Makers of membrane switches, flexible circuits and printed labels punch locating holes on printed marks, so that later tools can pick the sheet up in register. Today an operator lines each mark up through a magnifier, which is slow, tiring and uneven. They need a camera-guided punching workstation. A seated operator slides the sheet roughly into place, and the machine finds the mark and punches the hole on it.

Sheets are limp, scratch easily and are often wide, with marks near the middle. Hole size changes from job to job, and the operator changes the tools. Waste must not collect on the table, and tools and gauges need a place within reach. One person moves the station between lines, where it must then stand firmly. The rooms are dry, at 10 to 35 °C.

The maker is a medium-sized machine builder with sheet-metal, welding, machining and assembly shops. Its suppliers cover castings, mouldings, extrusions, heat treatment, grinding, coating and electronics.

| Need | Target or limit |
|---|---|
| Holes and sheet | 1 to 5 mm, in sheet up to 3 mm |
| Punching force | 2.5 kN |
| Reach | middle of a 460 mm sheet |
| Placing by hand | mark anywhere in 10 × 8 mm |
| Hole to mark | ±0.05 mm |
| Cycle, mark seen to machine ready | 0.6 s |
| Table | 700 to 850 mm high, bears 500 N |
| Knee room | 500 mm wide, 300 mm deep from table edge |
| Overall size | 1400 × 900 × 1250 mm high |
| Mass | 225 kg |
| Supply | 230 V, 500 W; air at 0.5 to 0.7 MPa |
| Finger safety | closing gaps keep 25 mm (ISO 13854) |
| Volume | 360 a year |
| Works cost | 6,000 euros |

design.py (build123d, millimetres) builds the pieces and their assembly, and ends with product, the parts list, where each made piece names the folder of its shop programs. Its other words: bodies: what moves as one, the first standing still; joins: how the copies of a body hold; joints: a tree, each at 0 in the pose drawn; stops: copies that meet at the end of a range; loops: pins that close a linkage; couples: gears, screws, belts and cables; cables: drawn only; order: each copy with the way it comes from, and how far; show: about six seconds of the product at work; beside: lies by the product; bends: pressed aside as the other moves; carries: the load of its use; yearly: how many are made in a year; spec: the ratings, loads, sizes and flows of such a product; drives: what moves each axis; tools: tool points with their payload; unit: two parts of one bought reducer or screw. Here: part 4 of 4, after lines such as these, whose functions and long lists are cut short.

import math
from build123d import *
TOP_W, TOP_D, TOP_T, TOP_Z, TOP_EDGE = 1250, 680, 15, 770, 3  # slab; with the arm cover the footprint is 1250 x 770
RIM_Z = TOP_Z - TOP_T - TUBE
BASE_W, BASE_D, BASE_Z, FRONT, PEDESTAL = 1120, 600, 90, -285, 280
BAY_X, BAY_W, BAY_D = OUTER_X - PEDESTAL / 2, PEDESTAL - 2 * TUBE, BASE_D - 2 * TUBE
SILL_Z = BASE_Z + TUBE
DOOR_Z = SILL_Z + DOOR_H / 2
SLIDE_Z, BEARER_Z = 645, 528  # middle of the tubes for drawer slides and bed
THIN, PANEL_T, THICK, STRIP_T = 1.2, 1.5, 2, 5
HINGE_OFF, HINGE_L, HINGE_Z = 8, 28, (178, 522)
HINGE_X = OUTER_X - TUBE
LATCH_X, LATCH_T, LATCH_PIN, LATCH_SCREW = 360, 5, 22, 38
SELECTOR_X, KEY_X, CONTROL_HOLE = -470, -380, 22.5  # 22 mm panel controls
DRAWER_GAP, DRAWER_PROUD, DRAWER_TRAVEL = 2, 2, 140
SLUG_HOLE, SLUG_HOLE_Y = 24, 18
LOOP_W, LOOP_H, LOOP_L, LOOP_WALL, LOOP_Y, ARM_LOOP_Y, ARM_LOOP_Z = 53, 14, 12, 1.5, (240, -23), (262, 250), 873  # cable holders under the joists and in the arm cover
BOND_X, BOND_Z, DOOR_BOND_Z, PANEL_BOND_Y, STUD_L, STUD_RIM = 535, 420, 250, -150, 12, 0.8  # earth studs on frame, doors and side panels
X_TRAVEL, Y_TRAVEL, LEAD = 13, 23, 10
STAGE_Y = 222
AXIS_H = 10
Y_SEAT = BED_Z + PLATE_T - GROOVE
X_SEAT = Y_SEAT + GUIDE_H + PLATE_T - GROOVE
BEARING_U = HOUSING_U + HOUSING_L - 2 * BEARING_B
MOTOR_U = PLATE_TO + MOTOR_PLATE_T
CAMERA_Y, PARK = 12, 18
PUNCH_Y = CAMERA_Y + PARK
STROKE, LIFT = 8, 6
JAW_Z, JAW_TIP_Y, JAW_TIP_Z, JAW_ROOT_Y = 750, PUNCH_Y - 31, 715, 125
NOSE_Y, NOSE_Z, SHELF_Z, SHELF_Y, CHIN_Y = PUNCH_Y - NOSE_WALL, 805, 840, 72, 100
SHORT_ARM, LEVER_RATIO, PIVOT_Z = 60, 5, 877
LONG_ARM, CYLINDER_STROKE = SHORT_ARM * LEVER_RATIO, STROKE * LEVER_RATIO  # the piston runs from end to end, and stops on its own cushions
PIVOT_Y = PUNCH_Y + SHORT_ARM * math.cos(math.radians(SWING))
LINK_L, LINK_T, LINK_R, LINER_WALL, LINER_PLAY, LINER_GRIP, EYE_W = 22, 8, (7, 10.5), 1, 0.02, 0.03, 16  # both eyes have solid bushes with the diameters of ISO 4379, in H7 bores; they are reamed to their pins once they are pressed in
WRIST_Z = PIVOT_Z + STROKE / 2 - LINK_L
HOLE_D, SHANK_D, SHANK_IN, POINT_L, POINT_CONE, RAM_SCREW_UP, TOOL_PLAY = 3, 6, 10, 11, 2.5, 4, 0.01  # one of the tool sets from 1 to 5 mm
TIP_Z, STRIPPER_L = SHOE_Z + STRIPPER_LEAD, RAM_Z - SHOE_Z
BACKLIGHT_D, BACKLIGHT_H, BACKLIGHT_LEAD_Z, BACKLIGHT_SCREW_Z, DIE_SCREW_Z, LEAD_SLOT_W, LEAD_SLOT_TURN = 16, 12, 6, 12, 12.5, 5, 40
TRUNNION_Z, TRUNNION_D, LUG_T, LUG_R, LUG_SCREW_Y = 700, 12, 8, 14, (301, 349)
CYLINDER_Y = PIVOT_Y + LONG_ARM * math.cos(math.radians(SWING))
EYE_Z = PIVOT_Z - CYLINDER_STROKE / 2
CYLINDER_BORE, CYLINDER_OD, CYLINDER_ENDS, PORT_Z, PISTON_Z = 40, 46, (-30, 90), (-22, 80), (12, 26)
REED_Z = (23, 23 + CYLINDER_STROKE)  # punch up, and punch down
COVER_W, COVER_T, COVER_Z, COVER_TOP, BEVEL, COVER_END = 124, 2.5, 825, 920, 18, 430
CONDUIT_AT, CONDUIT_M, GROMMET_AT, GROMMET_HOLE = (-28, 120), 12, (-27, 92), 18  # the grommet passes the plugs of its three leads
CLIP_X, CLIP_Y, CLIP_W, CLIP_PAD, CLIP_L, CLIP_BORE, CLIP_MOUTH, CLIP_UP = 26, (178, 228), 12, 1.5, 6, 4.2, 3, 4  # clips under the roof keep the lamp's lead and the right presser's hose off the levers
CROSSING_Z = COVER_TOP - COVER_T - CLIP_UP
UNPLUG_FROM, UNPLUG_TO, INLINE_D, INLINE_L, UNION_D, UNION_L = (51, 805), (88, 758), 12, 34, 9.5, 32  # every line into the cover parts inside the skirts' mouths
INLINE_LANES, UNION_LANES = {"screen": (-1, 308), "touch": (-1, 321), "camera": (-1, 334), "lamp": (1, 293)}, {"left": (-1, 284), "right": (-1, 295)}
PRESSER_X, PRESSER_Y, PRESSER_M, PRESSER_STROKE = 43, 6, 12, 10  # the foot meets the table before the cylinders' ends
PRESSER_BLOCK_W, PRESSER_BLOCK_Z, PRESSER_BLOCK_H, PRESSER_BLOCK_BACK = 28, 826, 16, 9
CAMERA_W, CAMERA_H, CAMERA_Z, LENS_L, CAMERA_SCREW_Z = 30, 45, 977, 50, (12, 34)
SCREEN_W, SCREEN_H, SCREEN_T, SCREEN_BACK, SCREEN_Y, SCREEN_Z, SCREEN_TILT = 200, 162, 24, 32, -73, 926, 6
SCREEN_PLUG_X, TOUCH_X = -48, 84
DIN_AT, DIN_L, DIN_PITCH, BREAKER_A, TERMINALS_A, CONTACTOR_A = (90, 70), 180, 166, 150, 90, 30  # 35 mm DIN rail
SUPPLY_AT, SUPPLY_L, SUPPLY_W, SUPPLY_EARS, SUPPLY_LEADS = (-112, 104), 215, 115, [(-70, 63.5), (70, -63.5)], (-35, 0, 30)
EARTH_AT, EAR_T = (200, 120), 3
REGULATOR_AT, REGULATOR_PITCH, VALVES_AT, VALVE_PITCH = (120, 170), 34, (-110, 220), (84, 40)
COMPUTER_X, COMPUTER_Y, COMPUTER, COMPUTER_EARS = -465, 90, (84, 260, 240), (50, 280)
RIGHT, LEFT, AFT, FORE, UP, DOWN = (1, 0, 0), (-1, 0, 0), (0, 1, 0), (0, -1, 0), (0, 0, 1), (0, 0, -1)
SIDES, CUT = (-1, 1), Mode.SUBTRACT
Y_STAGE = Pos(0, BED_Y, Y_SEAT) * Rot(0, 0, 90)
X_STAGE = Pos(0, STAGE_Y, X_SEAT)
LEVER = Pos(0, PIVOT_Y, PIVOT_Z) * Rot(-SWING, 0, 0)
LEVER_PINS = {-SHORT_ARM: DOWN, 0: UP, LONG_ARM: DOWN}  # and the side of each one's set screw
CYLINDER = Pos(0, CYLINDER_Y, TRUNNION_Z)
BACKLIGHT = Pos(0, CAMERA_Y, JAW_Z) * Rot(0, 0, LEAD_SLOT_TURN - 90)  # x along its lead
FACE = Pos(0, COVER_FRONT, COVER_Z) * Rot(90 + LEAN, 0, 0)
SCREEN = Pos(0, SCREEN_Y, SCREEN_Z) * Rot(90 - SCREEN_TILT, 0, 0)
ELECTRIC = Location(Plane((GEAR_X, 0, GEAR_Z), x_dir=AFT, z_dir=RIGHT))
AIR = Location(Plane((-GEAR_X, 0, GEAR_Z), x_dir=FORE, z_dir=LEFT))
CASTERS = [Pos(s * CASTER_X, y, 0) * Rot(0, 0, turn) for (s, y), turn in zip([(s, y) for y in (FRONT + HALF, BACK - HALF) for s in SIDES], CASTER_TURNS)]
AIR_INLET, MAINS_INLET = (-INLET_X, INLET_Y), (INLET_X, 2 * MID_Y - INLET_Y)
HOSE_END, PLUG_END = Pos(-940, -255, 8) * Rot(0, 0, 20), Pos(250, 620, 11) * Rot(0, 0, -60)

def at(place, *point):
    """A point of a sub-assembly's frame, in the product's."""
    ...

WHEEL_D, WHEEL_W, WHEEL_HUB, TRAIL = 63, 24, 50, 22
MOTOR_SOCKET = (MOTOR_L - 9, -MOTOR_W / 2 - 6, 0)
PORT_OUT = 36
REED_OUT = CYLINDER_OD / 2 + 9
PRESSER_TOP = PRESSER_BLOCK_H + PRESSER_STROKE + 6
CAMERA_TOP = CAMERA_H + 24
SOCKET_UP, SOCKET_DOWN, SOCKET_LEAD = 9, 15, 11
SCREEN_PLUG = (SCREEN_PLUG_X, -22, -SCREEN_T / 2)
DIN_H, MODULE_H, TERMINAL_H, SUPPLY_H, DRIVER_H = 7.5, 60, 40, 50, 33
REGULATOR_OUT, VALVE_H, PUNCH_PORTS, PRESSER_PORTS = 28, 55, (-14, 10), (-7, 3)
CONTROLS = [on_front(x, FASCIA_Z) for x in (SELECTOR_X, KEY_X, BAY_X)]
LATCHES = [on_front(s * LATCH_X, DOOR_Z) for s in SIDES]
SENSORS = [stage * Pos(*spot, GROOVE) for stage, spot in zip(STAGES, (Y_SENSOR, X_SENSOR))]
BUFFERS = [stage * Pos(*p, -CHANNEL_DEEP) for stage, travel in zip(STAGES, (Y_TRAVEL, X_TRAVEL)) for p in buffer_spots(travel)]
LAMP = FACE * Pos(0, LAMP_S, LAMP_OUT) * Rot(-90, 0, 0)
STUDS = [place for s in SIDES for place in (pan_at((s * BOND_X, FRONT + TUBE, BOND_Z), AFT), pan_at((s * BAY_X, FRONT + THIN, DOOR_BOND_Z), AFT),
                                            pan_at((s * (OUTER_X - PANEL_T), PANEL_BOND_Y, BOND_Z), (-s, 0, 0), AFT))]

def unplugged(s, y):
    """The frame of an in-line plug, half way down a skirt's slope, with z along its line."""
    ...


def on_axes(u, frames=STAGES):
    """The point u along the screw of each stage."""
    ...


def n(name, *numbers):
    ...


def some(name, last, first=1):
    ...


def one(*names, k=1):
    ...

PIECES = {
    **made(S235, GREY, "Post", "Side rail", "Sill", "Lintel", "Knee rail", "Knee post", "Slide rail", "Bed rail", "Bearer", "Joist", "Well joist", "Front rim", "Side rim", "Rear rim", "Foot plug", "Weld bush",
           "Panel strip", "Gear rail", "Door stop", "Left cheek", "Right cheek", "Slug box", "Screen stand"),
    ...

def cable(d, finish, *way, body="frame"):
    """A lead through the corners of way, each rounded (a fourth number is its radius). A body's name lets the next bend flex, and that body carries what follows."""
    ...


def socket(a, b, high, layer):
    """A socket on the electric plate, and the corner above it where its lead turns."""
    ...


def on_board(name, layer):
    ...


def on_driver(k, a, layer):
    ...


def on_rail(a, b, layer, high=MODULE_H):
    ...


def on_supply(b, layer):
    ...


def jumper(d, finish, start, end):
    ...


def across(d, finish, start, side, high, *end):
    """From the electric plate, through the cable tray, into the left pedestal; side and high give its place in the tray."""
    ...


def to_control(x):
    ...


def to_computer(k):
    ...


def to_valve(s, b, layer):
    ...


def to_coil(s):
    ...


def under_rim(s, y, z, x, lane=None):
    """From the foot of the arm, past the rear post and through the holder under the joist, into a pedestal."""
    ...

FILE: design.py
def down_arm(d, finish, way, z, lane, length, y, x, *end):
    """A line along the cover's side wall at height z and down inside its skirt, where it parts; and its other half, which leaves the foot of the arm at y."""
    s, plug = lane[0], unplugged(*lane)
    high, low = ((s * u, lane[1], v) for u, v in (UNPLUG_FROM, UNPLUG_TO))
    return [cable(d, finish, *way, (*high[:2], z), high, at(plug, 0, 0, -length / 2)),
            cable(d, finish, at(plug, 0, 0, length / 2), low, (low[0], y, 706), *under_rim(s, y, 706, x), *end)]


def in_grommet(a, b, high, low):
    return [(GROMMET_AT[0] + a, GROMMET_AT[1] + b, z) for z in (high, low)]


def bonds(s, frame, door, panel):
    """Earth leads from the frame's stud of one pedestal to its door and its side panel, each with a loop of slack."""
    start, hinge_x, door_y = [at(frame, 0, 0, STUD_L + out) for out in (0, 18)], s * (HINGE_X - 12), at(door, 0, 0, STUD_L + 15)[1]
    loop = [(s * (BOND_X - 5), y, BOND_Z - 120) for y in (start[1][1], PANEL_BOND_Y)]
    return [cable(3, LEAD_EARTH, *start, (hinge_x, *start[1][1:]), (hinge_x, door_y, BOND_Z), ("left door", "right door")[s > 0], (hinge_x, door_y, DOOR_BOND_Z, 70), *[at(door, 0, 0, STUD_L + out) for out in (15, 0)]),
            cable(3, LEAD_EARTH, *start, *loop, *[at(panel, 0, 0, STUD_L + out) for out in (16.5, 0)])]


LEAD_BLACK, LEAD_GREY, LEAD_RED, LEAD_EARTH, HOSE = "black rubber", "grey rubber", "#5a1412 rubber", "#9ab52a rubber", "#f0481c plastic"
CYLINDER_PORTS = [at(CYLINDER, -PORT_OUT, 0, z) for z in PORT_Z]
MOTOR_SOCKETS = [at(place, *MOTOR_SOCKET) for place in on_axes(MOTOR_U)]
PRESSER_PORT = (PRESSER_Y + 4.5, PRESSER_BLOCK_Z + PRESSER_TOP - 4)
ARCH_Z, ARCH_R = 1113, 54
REED_LEADS = [TRUNNION_Z + z for z in REED_Z]
LAMP_LEAD = [at(BACKLIGHT, out, 0, BACKLIGHT_LEAD_Z) for out in (BACKLIGHT_D / 2, (CAMERA_Y - LOOP_Y[1]) / math.cos(math.radians(LEAD_SLOT_TURN)))]

# Rails.  230 V, 2.2 A: plug, gland, terminals, 6 A breaker, key switch, and back to the terminals; from these the power supply and the computer.
#   The plug isolates the machine, and every mains terminal behind the doors is shrouded to IP2X (IEC 60204-1).
#   Earth: unswitched from the terminals to the studs of electric plate and frame, and from the frame to both doors and both side panels.
#   24 V, 2 A from the power supply: the motion board (0.25 A), and through the stop switch the contactor's coil (0.08 A).
#   The board's reset output pulls the contactor in when the operator confirms on the screen, and its third pole then holds it: releasing the stop starts nothing.
#   Switched by the other two poles: 48 V, 6.5 A to both stepper drivers (4.2 A a phase, 150 W each at most), and 24 V through the board to both valves (0.13 A each).
#   So the stop cuts every drive: both valves spring back, air lifts the punch, and springs lift the presser.
#   5 V, 0.1 A from the board's step-down converter: its microcontroller and the step and direction lines.  12 V, 1 A from the computer: screen and camera, in their signal leads.
# Each motor has a four-core lead from its driver. No axis has a brake or an encoder. The board switches both lamps, and reads through optocouplers (24 V, 6 mA) both home sensors,
# the lamp selector, and the reed switches for punch up and punch down.
# Plugs at the board, all JST: VH 2 for 24 V in, XH 2 valves, PH 2 lamps, XA 2 reset, XH 3 sensors, XH 4 step and direction, PH 3 selector, PH 4 serial lead.
CABLES = [
    cable(7, LEAD_BLACK, at(PLUG_END, 0, 0, 0), at(PLUG_END, 50, 0, 0), (340, 460, 3.6), (*MAINS_INLET, 3.6, 45), (*MAINS_INLET, 168), *[at(ELECTRIC, TERMINALS_A, b, 25) for b in (-2, DIN_AT[1] - 28)]),  # mains cord, 3 x 1
    jumper(5, LEAD_BLACK, on_rail(TERMINALS_A + 20, -20, 82, TERMINAL_H), on_rail(BREAKER_A, -30, 82)),  # live and neutral to the breaker
    across(5, LEAD_BLACK, on_rail(BREAKER_A, 30, 150), 0, 3.9, *to_control(KEY_X + 4)),  # breaker to key switch
    across(5, LEAD_BLACK, on_rail(TERMINALS_A + 20, 20, 143, TERMINAL_H), -1, 10.2, *to_control(KEY_X - 4)),  # key switch to terminals
    across(6, LEAD_BLACK, on_rail(TERMINALS_A, 20, 135, TERMINAL_H), -1, 4.5, *to_computer(0)),  # mains to the computer
    jumper(6, LEAD_BLACK, on_rail(TERMINALS_A - 20, -20, 92, TERMINAL_H), on_supply(SUPPLY_LEADS[0], 92)),  # mains to the power supply
    jumper(3, LEAD_EARTH, on_rail(TERMINALS_A, -20, 88, TERMINAL_H), socket(*EARTH_AT, 10, 88)),  # earth to the electric plate
    cable(3, LEAD_EARTH, *on_rail(TERMINALS_A - 20, 20, 166, TERMINAL_H), *[at(STUDS[3], 0, 0, STUD_L + out) for out in (35, 0)]),  # earth to the frame
    *bonds(-1, *STUDS[:3]), *bonds(1, *STUDS[3:]),
    jumper(5, LEAD_RED, on_supply(SUPPLY_LEADS[1], 85), on_rail(CONTACTOR_A - 8, -30, 85)),  # 48 V and 24 V to the contactor, 4 x 1
    jumper(4, LEAD_RED, on_supply(SUPPLY_LEADS[2], 64), on_board("supply", 64)),  # 24 V to the board
    jumper(4, LEAD_RED, on_rail(CONTACTOR_A - 11, 30, 84), on_board("stop", 84)),  # switched 24 V to the board
    *[jumper(5, LEAD_RED, on_rail(CONTACTOR_A + 11 * k, 30, 90 + 7 * k), on_driver(k, 0, 90 + 7 * k)) for k in (0, 1)],  # switched 48 V to the drivers, 2 x 1
    cable(4, LEAD_RED, *on_rail(CONTACTOR_A + 8, -30, 158), *to_control(BAY_X)),  # contactor's coil to the stop switch
    jumper(3, LEAD_RED, on_board("reset", 94), on_rail(CONTACTOR_A - 12, 18, 94)),  # reset, across the holding pole
    *[jumper(4, LEAD_GREY, on_board(name, 55 + 6 * k), on_driver(k, -30, 55 + 6 * k)) for k, name in enumerate(("x drive", "y drive"))],  # step and direction
    cable(6, LEAD_BLACK, MOTOR_SOCKETS[1], "frame", (MOTOR_SOCKETS[1][0], 115, MOTOR_SOCKETS[1][2], 65), (446, 115, MOTOR_SOCKETS[1][2]), *on_driver(0, 30, 120)[::-1], body="saddle"),  # X motor, 4 x 0.75
    cable(6, LEAD_BLACK, MOTOR_SOCKETS[0], (84, *MOTOR_SOCKETS[0][1:]), (84, MOTOR_SOCKETS[0][1], 694), (84, 305, 694), *under_rim(1, 305, 694, 436), *on_driver(1, 30, 110)[::-1]),  # Y motor, 4 x 0.75
    cable(3, LEAD_GREY, at(SENSORS[0], 0, 6.5, 10), at(SENSORS[0], 0, 35, 10), (-150, 82, 590), (230, 82, 590), (265, 110, 590), (400, 110, 590), *on_board("y home", 74)[::-1]),  # Y home sensor
    cable(3, LEAD_GREY, at(SENSORS[1], 0, -6.5, 10), "frame", at(SENSORS[1], 0, -66, 10) + (55,), (160, 65, 639), (265, 100, 620), (395, 100, 620), *on_board("x home", 69)[::-1], body="saddle"),  # X home sensor
    cable(4, LEAD_GREY, (REED_OUT, CYLINDER_Y, REED_LEADS[0]), "frame", (80, CYLINDER_Y, REED_LEADS[0], 35), (80, 310, 701), *under_rim(1, 310, 701, 406), *on_board("up", 80)[::-1], body="barrel"),  # punch-up switch
    cable(4, LEAD_GREY, (REED_OUT, CYLINDER_Y, REED_LEADS[1]), "frame", (72, CYLINDER_Y, REED_LEADS[1], 35), (72, 325, 699), (72, 284, 699), *under_rim(1, 284, 699, 412), *on_board("down", 86)[::-1],
          body="barrel"),  # punch-down switch
    cable(4, LEAD_RED, *LAMP_LEAD, "frame", (*LAMP_LEAD[1][:2], 688, 52), (170, LOOP_Y[1], 688), *[(x, LOOP_Y[1], RIM_Z - LOOP_H / 2) for x in (262, 430)], *on_board("back lamp", 104)[::-1], body="head"),  # back lamp
    *down_arm(4, LEAD_RED, [at(LAMP, 0, 0, 7), at(LAMP, 0, 0, 22), (-50, -43, 915), (-68, -38, 916), (-68, -10, 916), (-48, 60, 936), *in_grommet(3, -3.5, 936, 901), (-47, 120, 901),
                            *[(x, CLIP_Y[0], CROSSING_Z) for x in (-43, 46)], (52, 212, 866)], 866, INLINE_LANES["lamp"], INLINE_L, 293, 425, *on_board("top lamp", 99)[::-1]),  # spot lamp
    across(4, LEAD_GREY, on_board("selector", 112), 0, 8.6, *to_control(SELECTOR_X)),  # lamp selector
    across(4, LEAD_GREY, on_board("serial", 118), 1, 11.7, *to_computer(1)),  # moves from the computer
    *[across(4, LEAD_RED, on_board(name, 126 + 4 * s), 1, 5.5 + 2.05 * s, *to_coil(s)) for s, name in zip(SIDES, ("punch", "presser"))],  # valves
    cable(7, "#8e9090 paint", (0, CAMERA_Y, CAMERA_Z + CAMERA_TOP), (0, CAMERA_Y, ARCH_Z, ARCH_R), "frame", (*CONDUIT_AT, ARCH_Z, ARCH_R), (*CONDUIT_AT, COVER_TOP + SOCKET_UP), body="head"),  # camera, in a flexible metal conduit
    *down_arm(4, LEAD_BLACK, [(CONDUIT_AT[0], CONDUIT_AT[1] + 5, COVER_TOP - SOCKET_LEAD), (CONDUIT_AT[0], 145, COVER_TOP - SOCKET_LEAD), (-51, 190, 903), (-51, 215, 892)],
              892, INLINE_LANES["camera"], INLINE_L, 311, -COMPUTER_X, *to_computer(4)),  # camera
    *down_arm(5, LEAD_BLACK, [at(SCREEN, *SCREEN_PLUG), (SCREEN_PLUG_X, -65, 883), (-76, -26, 883), (-76, -10, 943), *in_grommet(-3.5, -2, 943, 902), (-54, 104, 899), (-51, 150, 876)],
              876, INLINE_LANES["screen"], INLINE_L, 299, -COMPUTER_X, *to_computer(3)),  # screen
    *down_arm(3.5, LEAD_BLACK, [at(SCREEN, TOUCH_X, 0, -SCREEN_T / 2), (TOUCH_X, -63, 891, 24), (72, -8, 891, 26), (72, -8, 943, 20), (30, 70, 932), *in_grommet(0, 4, 932, 906), (-52, 122, 903), (-51, 170, 884)],
              884, INLINE_LANES["touch"], INLINE_L, 305, -COMPUTER_X, *to_computer(2)),  # touch panel
    cable(8, HOSE, at(HOSE_END, 0, 0, 0), at(HOSE_END, 80, 0, 0), (-750, -180, 4.1), (*AIR_INLET, 4.1, 50), (*AIR_INLET, SILL_Z - THICK - 14)),
    cable(8, HOSE, (*AIR_INLET, SILL_Z + 18), (*AIR_INLET, 190), at(AIR, 205, 20, REGULATOR_OUT), *[at(AIR, a, REGULATOR_AT[1], REGULATOR_OUT) for a in (205, REGULATOR_AT[0] + 38)]),
    cable(8, HOSE, *[at(AIR, a, REGULATOR_AT[1], REGULATOR_OUT) for a in (REGULATOR_AT[0] - 38, 40)], *[at(AIR, a, VALVES_AT[1], 12) for a in (-15, VALVES_AT[0] + 52)]),
    cable(6, HOSE, CYLINDER_PORTS[0], "frame", (-83, *CYLINDER_PORTS[0][1:], 44), (-83, 335, 686), (-83, 300, 690), *under_rim(-1, 300, 690, 414, 227), (-414, 125, 560), *to_valve(-1, PUNCH_PORTS[0], 88), body="barrel"),  # punch down
    cable(6, HOSE, CYLINDER_PORTS[1], "frame", (-76, *CYLINDER_PORTS[1][1:], 38), (-76, CYLINDER_Y, 697), (-70, 290, 697), *under_rim(-1, 290, 697, 404, 220), (-404, 125, 560), *to_valve(-1, PUNCH_PORTS[1], 78), body="barrel"),  # punch up
    *down_arm(4, HOSE, [(-PRESSER_X, *PRESSER_PORT), (-PRESSER_X, 25, PRESSER_PORT[1]), (-52, 55, PRESSER_PORT[1])],
              PRESSER_PORT[1], UNION_LANES["left"], UNION_L, 283, 408, (-408, 95, 560), *to_valve(1, PRESSER_PORTS[0], 82)),  # left presser
    *down_arm(4, HOSE, [(PRESSER_X, *PRESSER_PORT), (PRESSER_X, 25, PRESSER_PORT[1]), (52, 55, PRESSER_PORT[1]),
                        *[(x, CLIP_Y[1], z) for x, z in ((57, PRESSER_PORT[1]), (57, 898), (42, CROSSING_Z), (-42, CROSSING_Z), (-57, 898), (-57, 861))]], 861, UNION_LANES["right"], UNION_L, 288, 399, (-399, 95, 560), *to_valve(1, PRESSER_PORTS[1], 73)),  # right presser
    cable(10, "clear", (0, PUNCH_Y, JAW_TIP_Z - 16), "frame", (0, PUNCH_Y, 640, 700), (0, SLUG_HOLE_Y - 3, 520), body="head"),  # slugs
]


def put(copies, way=UP, travel=700, **more):
    return {"put": copies, "from": way, "travel": travel, **more}


def along(copies, *path, **more):
    return {"put": copies, "path": path, **more}


def group(name, *steps):
    return {"group": name, "steps": [{"put": steps[0]}, *steps[1:]]}


def nth(name, k, each):
    """The copies of a piece that belong to the k-th of several like units."""
    return some(name, k * each, (k - 1) * each + 1)


WAYS = {1: (LEFT, RIGHT), 2: (RIGHT, LEFT)}  # outward and inward, for the left and the right side


def stage_order(k, motor, free, outer):
    """One stage on its plate; motor and free are the ways towards the ends of its screw."""
    piece = lambda *names: one(*names, k=k)
    rings = [f"{name}-{2 * k - j}" for j in (1, 0) for name in ("Outer ring", "Inner ring")]
    return [
        put(nth("Buffer pin", k, 4), travel=60), put(nth("Guide rail", k, 2), travel=60), put(nth("Rail screw", k, 8), travel=60),
        put(nth("Guide block", k, 4)[2:], motor, 160), put(nth("Guide block", k, 4)[:2], free, 160),
        group(f"bearings {k}", piece("Bearing block"), put(rings[:2], motor, 40), put(rings[2:], motor, 40), put(piece("Bearing cap"), motor, 20), put(nth("Cap screw", k, 4), motor, 30)),
        group(f"screw {k}", piece("Ball screw", "Ball nut"), put(piece("Nut block"), motor, 140), put(nth("Flange screw", k, 4), free, 60), put([f"@bearings {k}"], motor, 70),
              put(piece("Lock nut"), motor, 50), put(piece("Coupling"), motor, 40)),
        put([f"@screw {k}"], travel=80), put(nth("Bearing block screw", k, 2), travel=80), put(nth("Buffer", k, 4), travel=80),
        put(piece("Motor plate"), motor, 30), put(nth("Motor plate screw", k, 2), motor, 40), put(piece("Motor case", "Motor rotor"), motor, 40), put(nth("Motor screw", k, 4), motor, 80),
        put(piece("Home sensor"), travel=80), put(nth("Sensor screw", k, 2), travel=80),
        put(one(("Saddle", "Carriage")[k - 1]), travel=80), put(nth("Block screw", k, 16), travel=80), put(nth("Nut block screw", k, 4), travel=80),
        put(piece("Home flag"), travel=80), put(nth("Flag screw", k, 2), outer, 200),
    ]


def earthed(k, way):
    """The k-th weld stud, with its washer and nut."""
    return [put(n("Weld stud", k), way, 30), put(n("Toothed washer", k + 1), way, 30), put(n("Earth nut", k + 1), way, 30)]


def clinched(sheet, nuts, way):
    return group(sheet.lower(), [sheet], put(nuts, way, 20))


def door_order(k):
    piece = lambda *names: one(*names, k=k)
    return [
        group(f"door {k}", piece("Door"), put(nth("Hinge socket", k, 2), FORE, 30), put(piece("Latch case", "Latch button", "Latch handle"), FORE, 50), put(nth("Latch screw", k, 2), AFT, 40),
              *earthed(3 * k - 1, AFT)),
        along([f"@door {k}"], (0, 0, 25), (0, -300, 0), turn={"at": HINGES[k - 1], "axis": DOOR_AXES[k - 1], "angle": 110}),
        along(piece("Latch tongue"), (0, 60, 0), (0, 0, 100), tuple(v * 400 for v in WAYS[k][0])), along(piece("Tongue screw"), (0, 60, 0), tuple(v * 400 for v in WAYS[k][0])),
    ]


HINGES = [(s * HINGE_X, FRONT - HINGE_OFF, DOOR_Z) for s in SIDES]
DOOR_AXES = [DOWN, UP]
FACE_OUT, FACE_UP, SCREEN_REAR = tuple(Plane(FACE).z_dir), tuple(Plane(FACE).y_dir), tuple(-Plane(SCREEN).z_dir)
ORDER = [
    # the frame is welded in a jig, with its fixed sheets, and then coated; cables and hoses are laid as their ends go in, and have no steps
    {"put": some("Post", 8)}, put(some("Foot plug", 4), DOWN, 30), put(some("Side rail", 4), DOWN, 60), put(some("Sill", 4), DOWN, 60), put(some("Weld bush", 4), DOWN, 30),
    put(some("Knee post", 2)), put(some("Gear rail", 4)), put(some("Lintel", 2) + one("Knee rail"), FORE, 60), put(some("Bed rail", 2) + some("Slide rail", 2)), put(some("Bearer", 2)), put(some("Weld bush", 8, 5), travel=250),
    *[along(nth("Track nut", k, 2), (inward[0] * 30, 0, 0), (0, 0, 150)) for k, (_, inward) in WAYS.items()], put(one("Cable tray"), travel=80), along(n("Weld stud", 1, 4), (0, 60, 0), (0, 0, 400)),
    clinched("Floor-1", some("Floor nut", 4), DOWN), put(["@floor-1", "Floor-2"], DOWN, 60), put(some("Joist", 4), travel=60), put(n("Knee rail", 2) + some("Well joist", 2), travel=60),
    put(some("Top nut", 4), travel=30), put(one("Front rim"), FORE, 60), put(some("Rear rim", 2), AFT, 60),
    *[step for k, (out, inward) in WAYS.items() for step in (put(n("Side rim", k), out, 60), along(one("Knee wall", "Rear wall", k=k), (inward[0] * 60, 0, 0), (0, 0, -640)))],
    clinched("Knee back-1", some("Slug box nut", 2), AFT), put(["@knee back-1"], DOWN, 500), put(one("Knee roof"), DOWN, 520), put(one("Left fascia", "Right fascia"), FORE, 80), put(some("Rear panel", 2), AFT, 60),
    clinched("Left cheek-1", some("Skirt nut", 4), RIGHT), clinched("Right cheek-1", some("Skirt nut", 8, 5), LEFT), put(["@left cheek-1", "@right cheek-1"], AFT, 40),
    put(some("Door stop", 2) + some("Hinge pin", 4), FORE, 80),
    *[put(nth("Panel strip", k, 2), out, 80) for k, (out, _) in WAYS.items()],
    *[step for k in range(1, 5) for step in (group(f"foot {k}", n("Levelling foot", k), put(n("Foot nut", k), travel=50)), put([f"@foot {k}"], DOWN, 50),
                                             put(one("Caster stem", "Caster fork", "Caster hub", "Caster tyre", k=k), DOWN, 40))],
    *door_order(1), *door_order(2), *[along(n(name, 3 * k - 1), (0, 60, 0), (out[0] * 100, 0, 0)) for k, (out, _) in WAYS.items() for name in ("Toothed washer", "Earth nut")],
    along(some("Cable holder", 3), (0, 0, -10), (-60, 0, 0), (0, 0, 150)),
    # controls and inlets
    *[put(parts, FORE, 120) for parts in (one("Lamp selector", "Selector knob"), one("Power switch", "Key barrel", "Key"), one("Stop switch", "Stop knob"))],
    along(some("Switch nut", 3), (0, 80, 0), (0, 0, 150)), along(one("Shroud"), (0, 60, 0), (0, 0, 150)), put(one("Air inlet", "Gland"), DOWN, 100), put(some("Inlet nut", 2)),
    # electrics and air
    group("electrics", one("Electric plate"), put(some("Standoff", 4) + some("Plate nut", 8) + one("Earth stud"), LEFT, 20), put(one("Toothed washer"), RIGHT, 30), put(one("Earth nut"), RIGHT, 30),
          put(one("DIN rail", "Power supply", "Motion board") + some("Stepper driver", 2), RIGHT, 40), put(some("DIN rail screw", 2) + some("Unit screw", 6) + some("Board screw", 4), RIGHT, 60),
          put(one("Contactor", "Terminals", "Breaker"), AFT, 300)),
    put(["@electrics"], RIGHT, 320), put(some("Plate screw", 8, 5), RIGHT, 320),
    group("air set", one("Air plate"), put(some("Plate nut", 14, 9), RIGHT, 20), put(one("Filter regulator", "Valve island"), LEFT, 40), put(some("Unit screw", 12, 7), LEFT, 90)),
    put(["@air set"], LEFT, 320), put(some("Plate screw", 4), LEFT, 320), put(one("Computer")), put(some("Computer screw", 4)),
    # drawer and slug box
    *[step for k, (_, inward) in WAYS.items() for step in (put(one("Slide track", "Slide runner", k=k), FORE, 300), along(nth("Track screw", k, 2), (inward[0] * 80, 0, 0), (0, -40, 0), (0, 0, 150)))],
    group("drawer", one("Drawer front"), put(one("Drawer tray"), AFT, 30), put(one("Handle"), FORE, 20), along(some("Handle screw", 2), (0, 30, 0), (0, 0, 80))), put(["@drawer"], FORE, 300),
    *[along(nth("Drawer screw", k, 2), (inward[0] * 80, 0, 0), (0, 0, 150)) for k, (_, inward) in WAYS.items()],
    group("slug box", one("Slug box"), put(one("Slug box floor"), DOWN, 20), put(one("Slug box ear"), AFT, 20)), put(["@slug box"], FORE, 450), put(some("Slug box screw", 2), FORE, 450),
    # both stages on the bench, then into the frame; each nut's flange screws are tightened last, through the channel, with its stage run up to the bearings
    group("stages", one("Bed"), *stage_order(1, AFT, FORE, LEFT), *stage_order(2, RIGHT, LEFT, FORE), put(some("Dowel", 2), travel=40)),
    along(some("Shim", 4), (0, 0, 40), (0, -40, 0), (0, 0, 300)), along(["@stages"], (0, 0, 40), (0, -40, 0), (0, 0, 300)), put(some("Bed bolt", 4), travel=300),
    # the head on the bench, then onto the stages; the ram's bush is bonded on a ground mandrel that stands in the pilot's seat, so that both lie in line
    group("link", one("Link"), put(one("Wrist bush", "Link bush"), LEFT, 20)), group("ram", one("Ram"), put(["@link"], travel=30), put(one("Wrist pin"), RIGHT, 30)),
    group("tool", one("Punch"), put(one("Stripper cap"), DOWN, 30)),
    group("cylinder", one("Cylinder barrel", "Cylinder rod"), put(some("Reed switch", 2), travel=120), put(one("Eye nut"), travel=50), put(one("Rod eye"), travel=50)),
    group("head", one("C-frame"), put(n("Dowel", 3, 4), DOWN, 30), put(n("Dowel", 5, 6), travel=30), put(one("Foot plate"), DOWN, 30), put(some("Column screw", 4), DOWN, 40), put(one("Slug spout"), DOWN, 70),
          put(one("Ram bush"), travel=100), *[put(one("Needle bearing", k=k), out, 90) for k, (out, _) in WAYS.items()], put(["@ram"], travel=120),
          along(["@tool"], (0, 0, -SHANK_IN - 0.4), (0, -60, 0)), along(one("Punch screw"), (0, 15, 0), (-60, 0, 0)),
          put(n("Trunnion lug", 1), LEFT, 60), put(some("Lug screw", 2), LEFT, 70), put(["@cylinder"], RIGHT, 130), put(n("Trunnion lug", 2), RIGHT, 60), put(n("Lug screw", 3, 4), RIGHT, 70),
          put(n("Lever pin", 2), LEFT, 130), *[step for k, (out, _) in WAYS.items() for step in (put(n("Thrust washer", k), out, 90), put(n("Lever", k), out, 70))],
          put(n("Lever pin", 1), LEFT, 130), put(some("Spacer", 2), travel=60), put(n("Lever pin", 3), LEFT, 130),
          *[along([copy], tuple(Plane(LEVER).z_dir * 25 * side[2]), (out[0] * 60, 0, 0)) for k, (out, _) in WAYS.items() for copy, side in zip(nth("Lever screw", k, 3), LEVER_PINS.values())]),
    put(["@head"], travel=260), put(some("Foot plate screw", 4), travel=280),
    # the top goes in through the throat; the die's holder stands on its pilot, and its screws are tightened with the punch lowered into the die; the die is shimmed to the insert
    put(one("Top"), FORE, 700), put(some("Top washer", 4), travel=160), put(some("Top screw", 4), travel=160),
    group("die holder", one("Die holder"), put(one("Die pilot"), DOWN, 30), put(one("Die shim", "Back lamp"), travel=30), put(one("Back lamp screw"), FORE, 30)),
    along(["@die holder"], (0, 0, 7.5), (0, -55, 0), (0, 0, 200)), put(some("Holder screw", 2), travel=180),
    along(one("Die"), (0, 0, 5.8), (0, -55, 0), (0, 0, 200)), along(one("Die screw"), (0, 15, 0), (0, 0, 15), (-60, 0, 0), (0, 0, 200)), along(one("Work insert"), (0, 0, 4), (0, -520, 0)),
    group("camera mount", one("Camera plate"), put(one("Camera post"), travel=20), put(some("Camera post screw", 2), DOWN, 40)), put(["@camera mount"], travel=40), put(some("Camera plate screw", 2), travel=160),
    # the cover is welded, coated, and fitted with its presser; then what stands on it
    clinched("Cover front-1", some("Lamp bracket nut", 2), tuple(-v for v in FACE_OUT)), clinched("Cover back-1", some("Hatch nut", 2), FORE),
    group("cover", one("Arm cover"), put(some("Cover nut", 4), DOWN, 120), put(["@cover front-1"], FORE, 40), put(one("Left skirt", "Right skirt"), DOWN, 40), put(["@cover back-1"], AFT, 20),
          put(one("Conduit fitting", "Grommet"), travel=30), put(one("Conduit nut") + n("Cable holder", 4, 5) + some("Cable clip", 4), DOWN, 280),
          *[step for k in (1, 2) for step in (group(f"presser {k}", n("Presser block", k), put(one("Presser cylinder", "Presser rod", k=k), travel=60)), along([f"@presser {k}"], (0, 15, 0), (0, 0, -250)))],
          put(some("Presser block screw", 4), FACE_OUT, 50), put(one("Presser bar"), DOWN, 150), put(some("Bar screw", 2), DOWN, 150)),
    along(["@cover"], (0, -4.5, 0), (0, 0, 300)),
    put(one("Hood back", "Hatch"), AFT, 140), put(some("Hatch screw", 2), AFT, 40), *[put(nth("Skirt screw", k, 4) + nth("Skirt dowel", k, 2) + nth("Hood screw", k, 2), out, 600) for k, (out, _) in WAYS.items()],
    along(some("In-line plug", 4) + some("Hose union", 2), (0, 0, 8), (0, -700, 0)),
    put(one("Presser foot"), FORE, 420), *[put(nth("Presser foot screw", k, 2), out, 620) for k, (out, _) in WAYS.items()],
    group("lamp", one("Lamp bracket"), put(one("Spot lamp"), tuple(-v for v in FACE_UP), 20), put(one("Lamp nut"), FACE_UP, 30)),
    put(["@lamp"], FORE, 420), along(some("Lamp bracket screw", 2), tuple(30 * v for v in FACE_OUT), (0, 0, 80)),
    put(one("Screen stand"), travel=160), put(some("Stand screw", 4), travel=160),
    put(one("Screen case", "Display"), FORE, 400), along(some("Screen screw", 4), tuple(20 * v for v in SCREEN_REAR), (0, 0, 160)),
    group("camera", one("Camera"), put(one("Lens"), DOWN, 20)), put(["@camera"], travel=180), put(some("Camera screw", 2), AFT, 450),
    *[step for k, (out, inward) in WAYS.items() for step in (group(f"panel {k}", n("Side panel", k), *earthed(3 * k, inward)), put([f"@panel {k}"], out, 100), put(nth("Panel screw", k, 4), out, 100))],
    put(one("Mains plug", "Hose plug"), travel=50),
]


def joined(kind, first, others):
    return [[first, other, kind] for other in others]


def pedestal_welds(k):
    """MIG welds round the tubes, stitches along the sheets, and stud welds, on the left (1) or the right (2) side."""
    outer_front, outer_rear, inner_front, inner_rear = nth("Post", k, 4)
    outer, inner = nth("Side rail", k, 2)
    outer_joist, inner_joist = nth("Joist", k, 2)
    front_sill, rear_sill = n("Sill", k, k + 2)
    lintel, knee_post, slide_rail, bed_rail, side_rim, rear_rim = one("Lintel", "Knee post", "Slide rail", "Bed rail", "Side rim", "Rear rim", k=k)
    side = ("Left", "Right")[k - 1]
    seams = {
        outer: [outer_front, outer_rear], inner: [inner_front, inner_rear], front_sill: [outer_front, inner_front, f"Weld bush-{k}"], rear_sill: [outer_rear, inner_rear, f"Weld bush-{k + 2}"],
        lintel: [outer_front, inner_front], "Knee rail-1": [inner_front], "Knee rail-2": [inner_joist], f"Well joist-{k}": [inner_joist],
        knee_post: [inner, inner_joist], slide_rail: [inner_front, knee_post, "Cable tray-1", *nth("Track nut", k, 2)], bed_rail: [knee_post, inner_rear],
        "Bearer-1": [bed_rail, f"Weld bush-{2 * k + 3}"], "Bearer-2": [inner_rear, f"Weld bush-{2 * k + 4}"],
        outer_joist: [outer_front, "Front rim-1", rear_rim, *nth("Top nut", k, 2)], inner_joist: [inner_front, "Front rim-1", rear_rim], rear_rim: [outer_rear, inner_rear], side_rim: ["Front rim-1", rear_rim],
        outer_front: [f"Foot plug-{2 * k - 1}", f"Panel strip-{2 * k - 1}", f"Weld stud-{3 * k - 2}", *nth("Hinge pin", k, 2)], outer_rear: [f"Foot plug-{2 * k}", f"Panel strip-{2 * k}"],
        inner_front: [f"Door stop-{k}", *nth("Gear rail", k, 2)], inner_rear: [*nth("Gear rail", k, 2), f"{side} cheek-1"],
        f"Knee wall-{k}": [inner_front, knee_post, inner], f"Rear wall-{k}": [knee_post, inner_rear], "Knee back-1": [knee_post], "Knee roof-1": [f"Knee wall-{k}"],
        f"Floor-{k}": [outer, inner], f"Rear panel-{k}": [outer_rear, inner_rear], f"{side} fascia-1": [outer_front, inner_front], f"{side} cheek-1": ["Bearer-2", rear_rim],
        f"Door-{k}": [f"Weld stud-{3 * k - 1}", *nth("Hinge socket", k, 2)], f"Side panel-{k}": [f"Weld stud-{3 * k}"], f"{side} skirt-1": ["Arm cover-1", "Cover back-1"],
    }
    return [join for first, others in seams.items() for join in joined("weld", first, others)]


JOINS = [
    *pedestal_welds(1), *pedestal_welds(2), *joined("weld", "Knee roof-1", one("Knee rail")), *joined("weld", "Drawer front-1", one("Drawer tray")),
    *joined("weld", "Slug box-1", one("Slug box floor", "Slug box ear")), *joined("weld", "Arm cover-1", one("Cover front", "Cover back")),
    *joined("glue", "C-frame-1", one("Ram bush")), *joined("press", "C-frame-1", some("Needle bearing", 2) + some("Dowel", 6, 3)), *joined("press", "Carriage-1", some("Dowel", 2)),
    *joined("press", "Bed-1", nth("Buffer pin", 1, 4)), *joined("press", "Saddle-1", nth("Buffer pin", 2, 4)), *[[f"Buffer pin-{k}", f"Buffer-{k}", "press"] for k in range(1, len(BUFFERS) + 1)],
    *joined("press", "Link-1", one("Wrist bush", "Link bush")), *joined("press", "Die holder-1", one("Die pilot")), *joined("press", "Power switch-1", one("Shroud")),
    *joined("press", "Ram-1", one("Wrist pin")), *joined("press", "Punch-1", one("Stripper cap")), *joined("press", "Electric plate-1", some("Standoff", 4) + some("Plate nut", 8) + one("Earth stud")),
    *[join for sheet, nuts in (("Air plate", some("Plate nut", 14, 9)), ("Floor", some("Floor nut", 4)), ("Knee back", some("Slug box nut", 2)), ("Cover back", some("Hatch nut", 2)),
                               ("Left cheek", some("Skirt nut", 4) + some("Skirt dowel", 2)), ("Right cheek", some("Skirt nut", 8, 5) + some("Skirt dowel", 4, 3)),
                               ("Arm cover", some("Cover nut", 4)), ("Cover front", some("Lamp bracket nut", 2))) for join in joined("press", f"{sheet}-1", nuts)],
    *joined("glue", "Joist-2", n("Cable holder", 1)), *joined("glue", "Joist-4", n("Cable holder", 2, 3)), *joined("glue", "Arm cover-1", n("Cable holder", 4, 5) + some("Cable clip", 4)),
    *joined("snap", "Arm cover-1", one("Grommet")), *joined("clamp", "DIN rail-1", one("Breaker", "Terminals", "Contactor")), *joined("clamp", "Cylinder barrel-1", some("Reed switch", 2)),
    *[join for k in (1, 2) for join in joined("clamp", f"Coupling-{k}", one("Ball screw", "Motor rotor", k=k))], *joined("rests", "Work insert-1", one("Top")),
]


def rider(k):
    return nth("Guide block", k, 4) + nth("Block screw", k, 16) + nth("Flange screw", k, 4) + nth("Nut block screw", k, 4) + nth("Flag screw", k, 2) + one("Ball nut", "Nut block", "Home flag", k=k)

BODIES = {
    "frame": [],
    "saddle": one("Saddle") + rider(1) + one("Bearing block", "Bearing cap", "Motor plate", "Motor case", "Home sensor", k=2) + [copy for name, each in (
        ("Guide rail", 2), ("Rail screw", 8), ("Bearing block screw", 2), ("Outer ring", 2), ("Cap screw", 4), ("Motor plate screw", 2), ("Motor screw", 4), ("Buffer", 4), ("Buffer pin", 4), ("Sensor screw", 2))
        for copy in nth(name, 2, each)],
    "head": rider(2) + one("Carriage", "Foot plate", "C-frame", "Ram bush", "Slug spout", "Die holder", "Die pilot", "Die shim", "Die", "Die screw", "Back lamp", "Back lamp screw")
    + one("Camera plate", "Camera post", "Camera", "Lens") + some("Dowel", 6) + [copy for name in ("Foot plate screw", "Column screw", "Lug screw") for copy in some(name, 4)]
    + [copy for name in ("Needle bearing", "Trunnion lug", "Holder screw", "Camera plate screw", "Camera post screw", "Camera screw") for copy in some(name, 2)],
    **{name: one("Ball screw", "Lock nut", "Coupling", "Motor rotor", k=k) + nth("Inner ring", k, 2) for k, name in ((1, "y screw"), (2, "x screw"))},
    "lever": some("Lever", 2) + some("Lever pin", 3) + some("Lever screw", 6) + some("Spacer", 2) + some("Thrust washer", 2),
    "link": one("Link", "Wrist bush", "Link bush"),
    "ram": one("Ram", "Wrist pin", "Punch", "Punch screw", "Stripper cap"),
    "barrel": one("Cylinder barrel") + some("Reed switch", 2),
    "piston": one("Cylinder rod", "Rod eye", "Eye nut"),
    "presser": some("Presser rod", 2) + some("Bar screw", 2) + some("Presser foot screw", 4) + one("Presser bar", "Presser foot"),
    "drawer": one("Drawer front", "Drawer tray", "Handle") + some("Handle screw", 2) + some("Drawer screw", 4) + some("Slide runner", 2),
    **{f"{side} door": one("Door", "Latch case", "Latch button", k=k) + nth("Hinge socket", k, 2) + nth("Latch screw", k, 2) + n("Weld stud", 3 * k - 1) + one("Toothed washer", "Earth nut", k=3 * k)
       for k, side in ((1, "left"), (2, "right"))},
    **{f"{side} latch": one("Latch handle", "Latch tongue", "Tongue screw", k=k) for k, side in ((1, "left"), (2, "right"))},
    **{f"caster {k}": n("Caster fork", k) for k in range(1, 5)}, **{f"wheel {k}": one("Caster hub", "Caster tyre", k=k) for k in range(1, 5)},
    "selector": one("Selector knob"), "key": one("Key barrel", "Key"),
}


def joint(name, kind, on, moves, point, axis, span=None, **more):
    return {"name": name, "type": kind, "on": on, "moves": moves, "at": point, "axis": axis, **({"range": span} if span else {}), **more}


DOOR_SWING = 203
AIR_PRESSURE, MOST_PRESSURE, EFFICIENCY = 0.6, 0.7, 0.85  # MPa; what seals and pins leave of the cylinder's force
CYLINDER_FORCE = round(AIR_PRESSURE * math.pi * CYLINDER_BORE**2 / 4)
PUNCH_FORCE = round(EFFICIENCY * CYLINDER_FORCE * LEVER_RATIO)  # 3200 N; the rated 2500 N from 0.47 MPa, and a cut that stalls never reaches the punch-down switch
PRESSER_FORCE, PRESSER_PEAK = (round(2 * (EFFICIENCY * p * math.pi * 8**2 / 4 - 4)) for p in (AIR_PRESSURE, MOST_PRESSURE))  # less the return springs
RUNNING, HOLDING = (round(2 * math.pi * 0.9 * torque * 1000 / LEAD) for torque in (1, 2))  # N m of the motor at 1200 rpm on 48 V, and at rest
STAGE_SPEED = 200  # Y moves 62 kg with its rotor; 23 mm in 0.16 s then take 305 N, little over half of what it has


def hole_at(x, y):
    """One cycle: clamp, move onto the mark, punch, release, park."""
    return [{"move": {"presser": -LIFT}, "seconds": 0.3}, {"move": {"x": x, "y": -PARK + y}, "seconds": 0.8}, {"move": {"punch": -STROKE}, "seconds": 0.35},
            {"move": {"punch": 0}, "seconds": 0.35}, {"move": {"presser": 0, "x": 0, "y": 0}, "seconds": 0.8}]


product = {
    "name": "Camera-guided target punch",
    "yearly": 360,
    "pieces": PIECES,
    "bodies": BODIES,
    "joins": JOINS,
    "joints": [
        joint("y", "slide", "frame", "saddle", (0, STAGE_Y, Y_SEAT + AXIS_H), AFT, [-Y_TRAVEL, 0]),
        joint("x", "slide", "saddle", "head", (0, STAGE_Y, X_SEAT + AXIS_H), RIGHT, [-X_TRAVEL / 2, X_TRAVEL / 2]),
        joint("y screw", "hinge", "frame", "y screw", at(Y_STAGE, BEARING_U, 0, AXIS_H), AFT),
        joint("x screw", "hinge", "saddle", "x screw", at(X_STAGE, BEARING_U, 0, AXIS_H), RIGHT),
        joint("punch", "slide", "head", "ram", (0, PUNCH_Y, NOSE_Z), UP, [-STROKE, 0]),
        joint("lever", "hinge", "head", "lever", (0, PIVOT_Y, PIVOT_Z), RIGHT),
        joint("link", "hinge", "lever", "link", (0, PUNCH_Y, WRIST_Z + LINK_L), RIGHT),
        joint("trunnion", "hinge", "head", "barrel", (0, CYLINDER_Y, TRUNNION_Z), RIGHT),
        joint("piston", "slide", "barrel", "piston", (0, CYLINDER_Y, TRUNNION_Z + CYLINDER_ENDS[1]), UP, [0, CYLINDER_STROKE]),
        joint("presser", "slide", "frame", "presser", (PRESSER_X, PRESSER_Y, PRESSER_BLOCK_Z), UP, [-LIFT, 0]),
        joint("drawer", "slide", "frame", "drawer", (0, FRONT, SLIDE_Z), FORE, [0, DRAWER_TRAVEL]),
        *[each for k, side in ((1, "left"), (2, "right")) for each in (
            joint(f"{side} door", "hinge", "frame", f"{side} door", HINGES[k - 1], DOOR_AXES[k - 1], [0, DOOR_SWING], after={f"{side} latch": 90}, lifts_off=True),
            joint(f"{side} latch", "hinge", f"{side} door", f"{side} latch", at(LATCHES[k - 1], 0, LATCH_PIN, 0), FORE, [0, 90], holds_by=one("Latch handle", "Latch case", k=k)))],
        *[each for k, place in enumerate(CASTERS, 1) for each in (
            joint(f"caster {k}", "hinge", "frame", f"caster {k}", at(place, 0, 0, 72), UP),
            joint(f"wheel {k}", "hinge", f"caster {k}", f"wheel {k}", at(place, TRAIL, 0, WHEEL_D / 2), tuple(Plane(place).y_dir)))],
        joint("selector", "hinge", "frame", "selector", at(CONTROLS[0], 0, 0, 9), FORE, [-60, 0], holds_by=one("Selector knob", "Lamp selector")),
        joint("key", "hinge", "frame", "key", at(CONTROLS[1], 0, 0, 9), FORE, [0, 90], holds_by=one("Key barrel", "Power switch")),
    ],
    "loops": [{"between": ["link", "ram"], "at": (0, PUNCH_Y, WRIST_Z), "axis": RIGHT}, {"between": ["piston", "lever"], "at": (0, CYLINDER_Y, EYE_Z), "axis": RIGHT}],
    "couples": [{"follows": f"{axis} screw", "drive": axis, "ratio": -360 / LEAD, "between": one("Ball screw", "Ball nut", k=k), "unit": True} for k, axis in ((1, "y"), (2, "x"))],
    # X and Y end at soft limits, with the buffers 0.5 beyond; the punch runs between its cylinder's ends, and the presser rises to its own
    "stops": [{"joint": "punch", "at": -STROKE, "between": one("Cylinder rod", "Cylinder barrel")},
              *[{"joint": "drawer", "at": end, "between": one("Slide runner", "Slide track")} for end in (0, DRAWER_TRAVEL)],
              *[{"joint": f"{side} door", "at": 0, "between": one("Door", "Door stop", k=k)} for k, side in ((1, "left"), (2, "right"))]],
    "bends": [["Stripper cap-1", "Die-1"]],
    "drives": [
        *[{"joint": axis, "by": one("Motor case", "Motor rotor", k=k), "rated": RUNNING, "peak": HOLDING, "speed": STAGE_SPEED} for k, axis in ((1, "y"), (2, "x"))],
        {"joint": "punch", "by": one("Cylinder barrel", "Cylinder rod"), "rated": PUNCH_FORCE, "peak": round(PUNCH_FORCE * MOST_PRESSURE / AIR_PRESSURE), "speed": 100},
        {"joint": "presser", "by": one("Presser cylinder", "Presser rod"), "rated": PRESSER_FORCE, "peak": PRESSER_PEAK, "speed": 200},
    ],
    "tools": [{"on": "Punch-1", "at": (0, PUNCH_Y, TIP_Z), "payload_kg": 0}],  # it carries nothing: the sheet lies on the table
    "cables": CABLES,
    "order": ORDER,
    "show": [{"light": True, "seconds": 0.5}, *hole_at(5, -4), *hole_at(-6, 3)],
    "carries": [{"on": ["Top-1"], "newtons": 500}],
    "beside": ["Mains plug-1", "Hose plug-1"],
    "spec": {"size": [TOP_W, 770, 1090], "grams": 200000, "volts": 230, "watts": 500, "mates": [["Motor plate-1", "NEMA 23"], ["Screen stand-1", "VESA 75"]],
             "work": [{"drive": "piston", "by": "fluid", "out": "punch", "travel": STROKE, "newtons": 2500, "rated": CYLINDER_FORCE}],
             "loads": [{"joint": "punch", "newtons": 2500}]},  # this force closes through sheet, die and C-frame
}
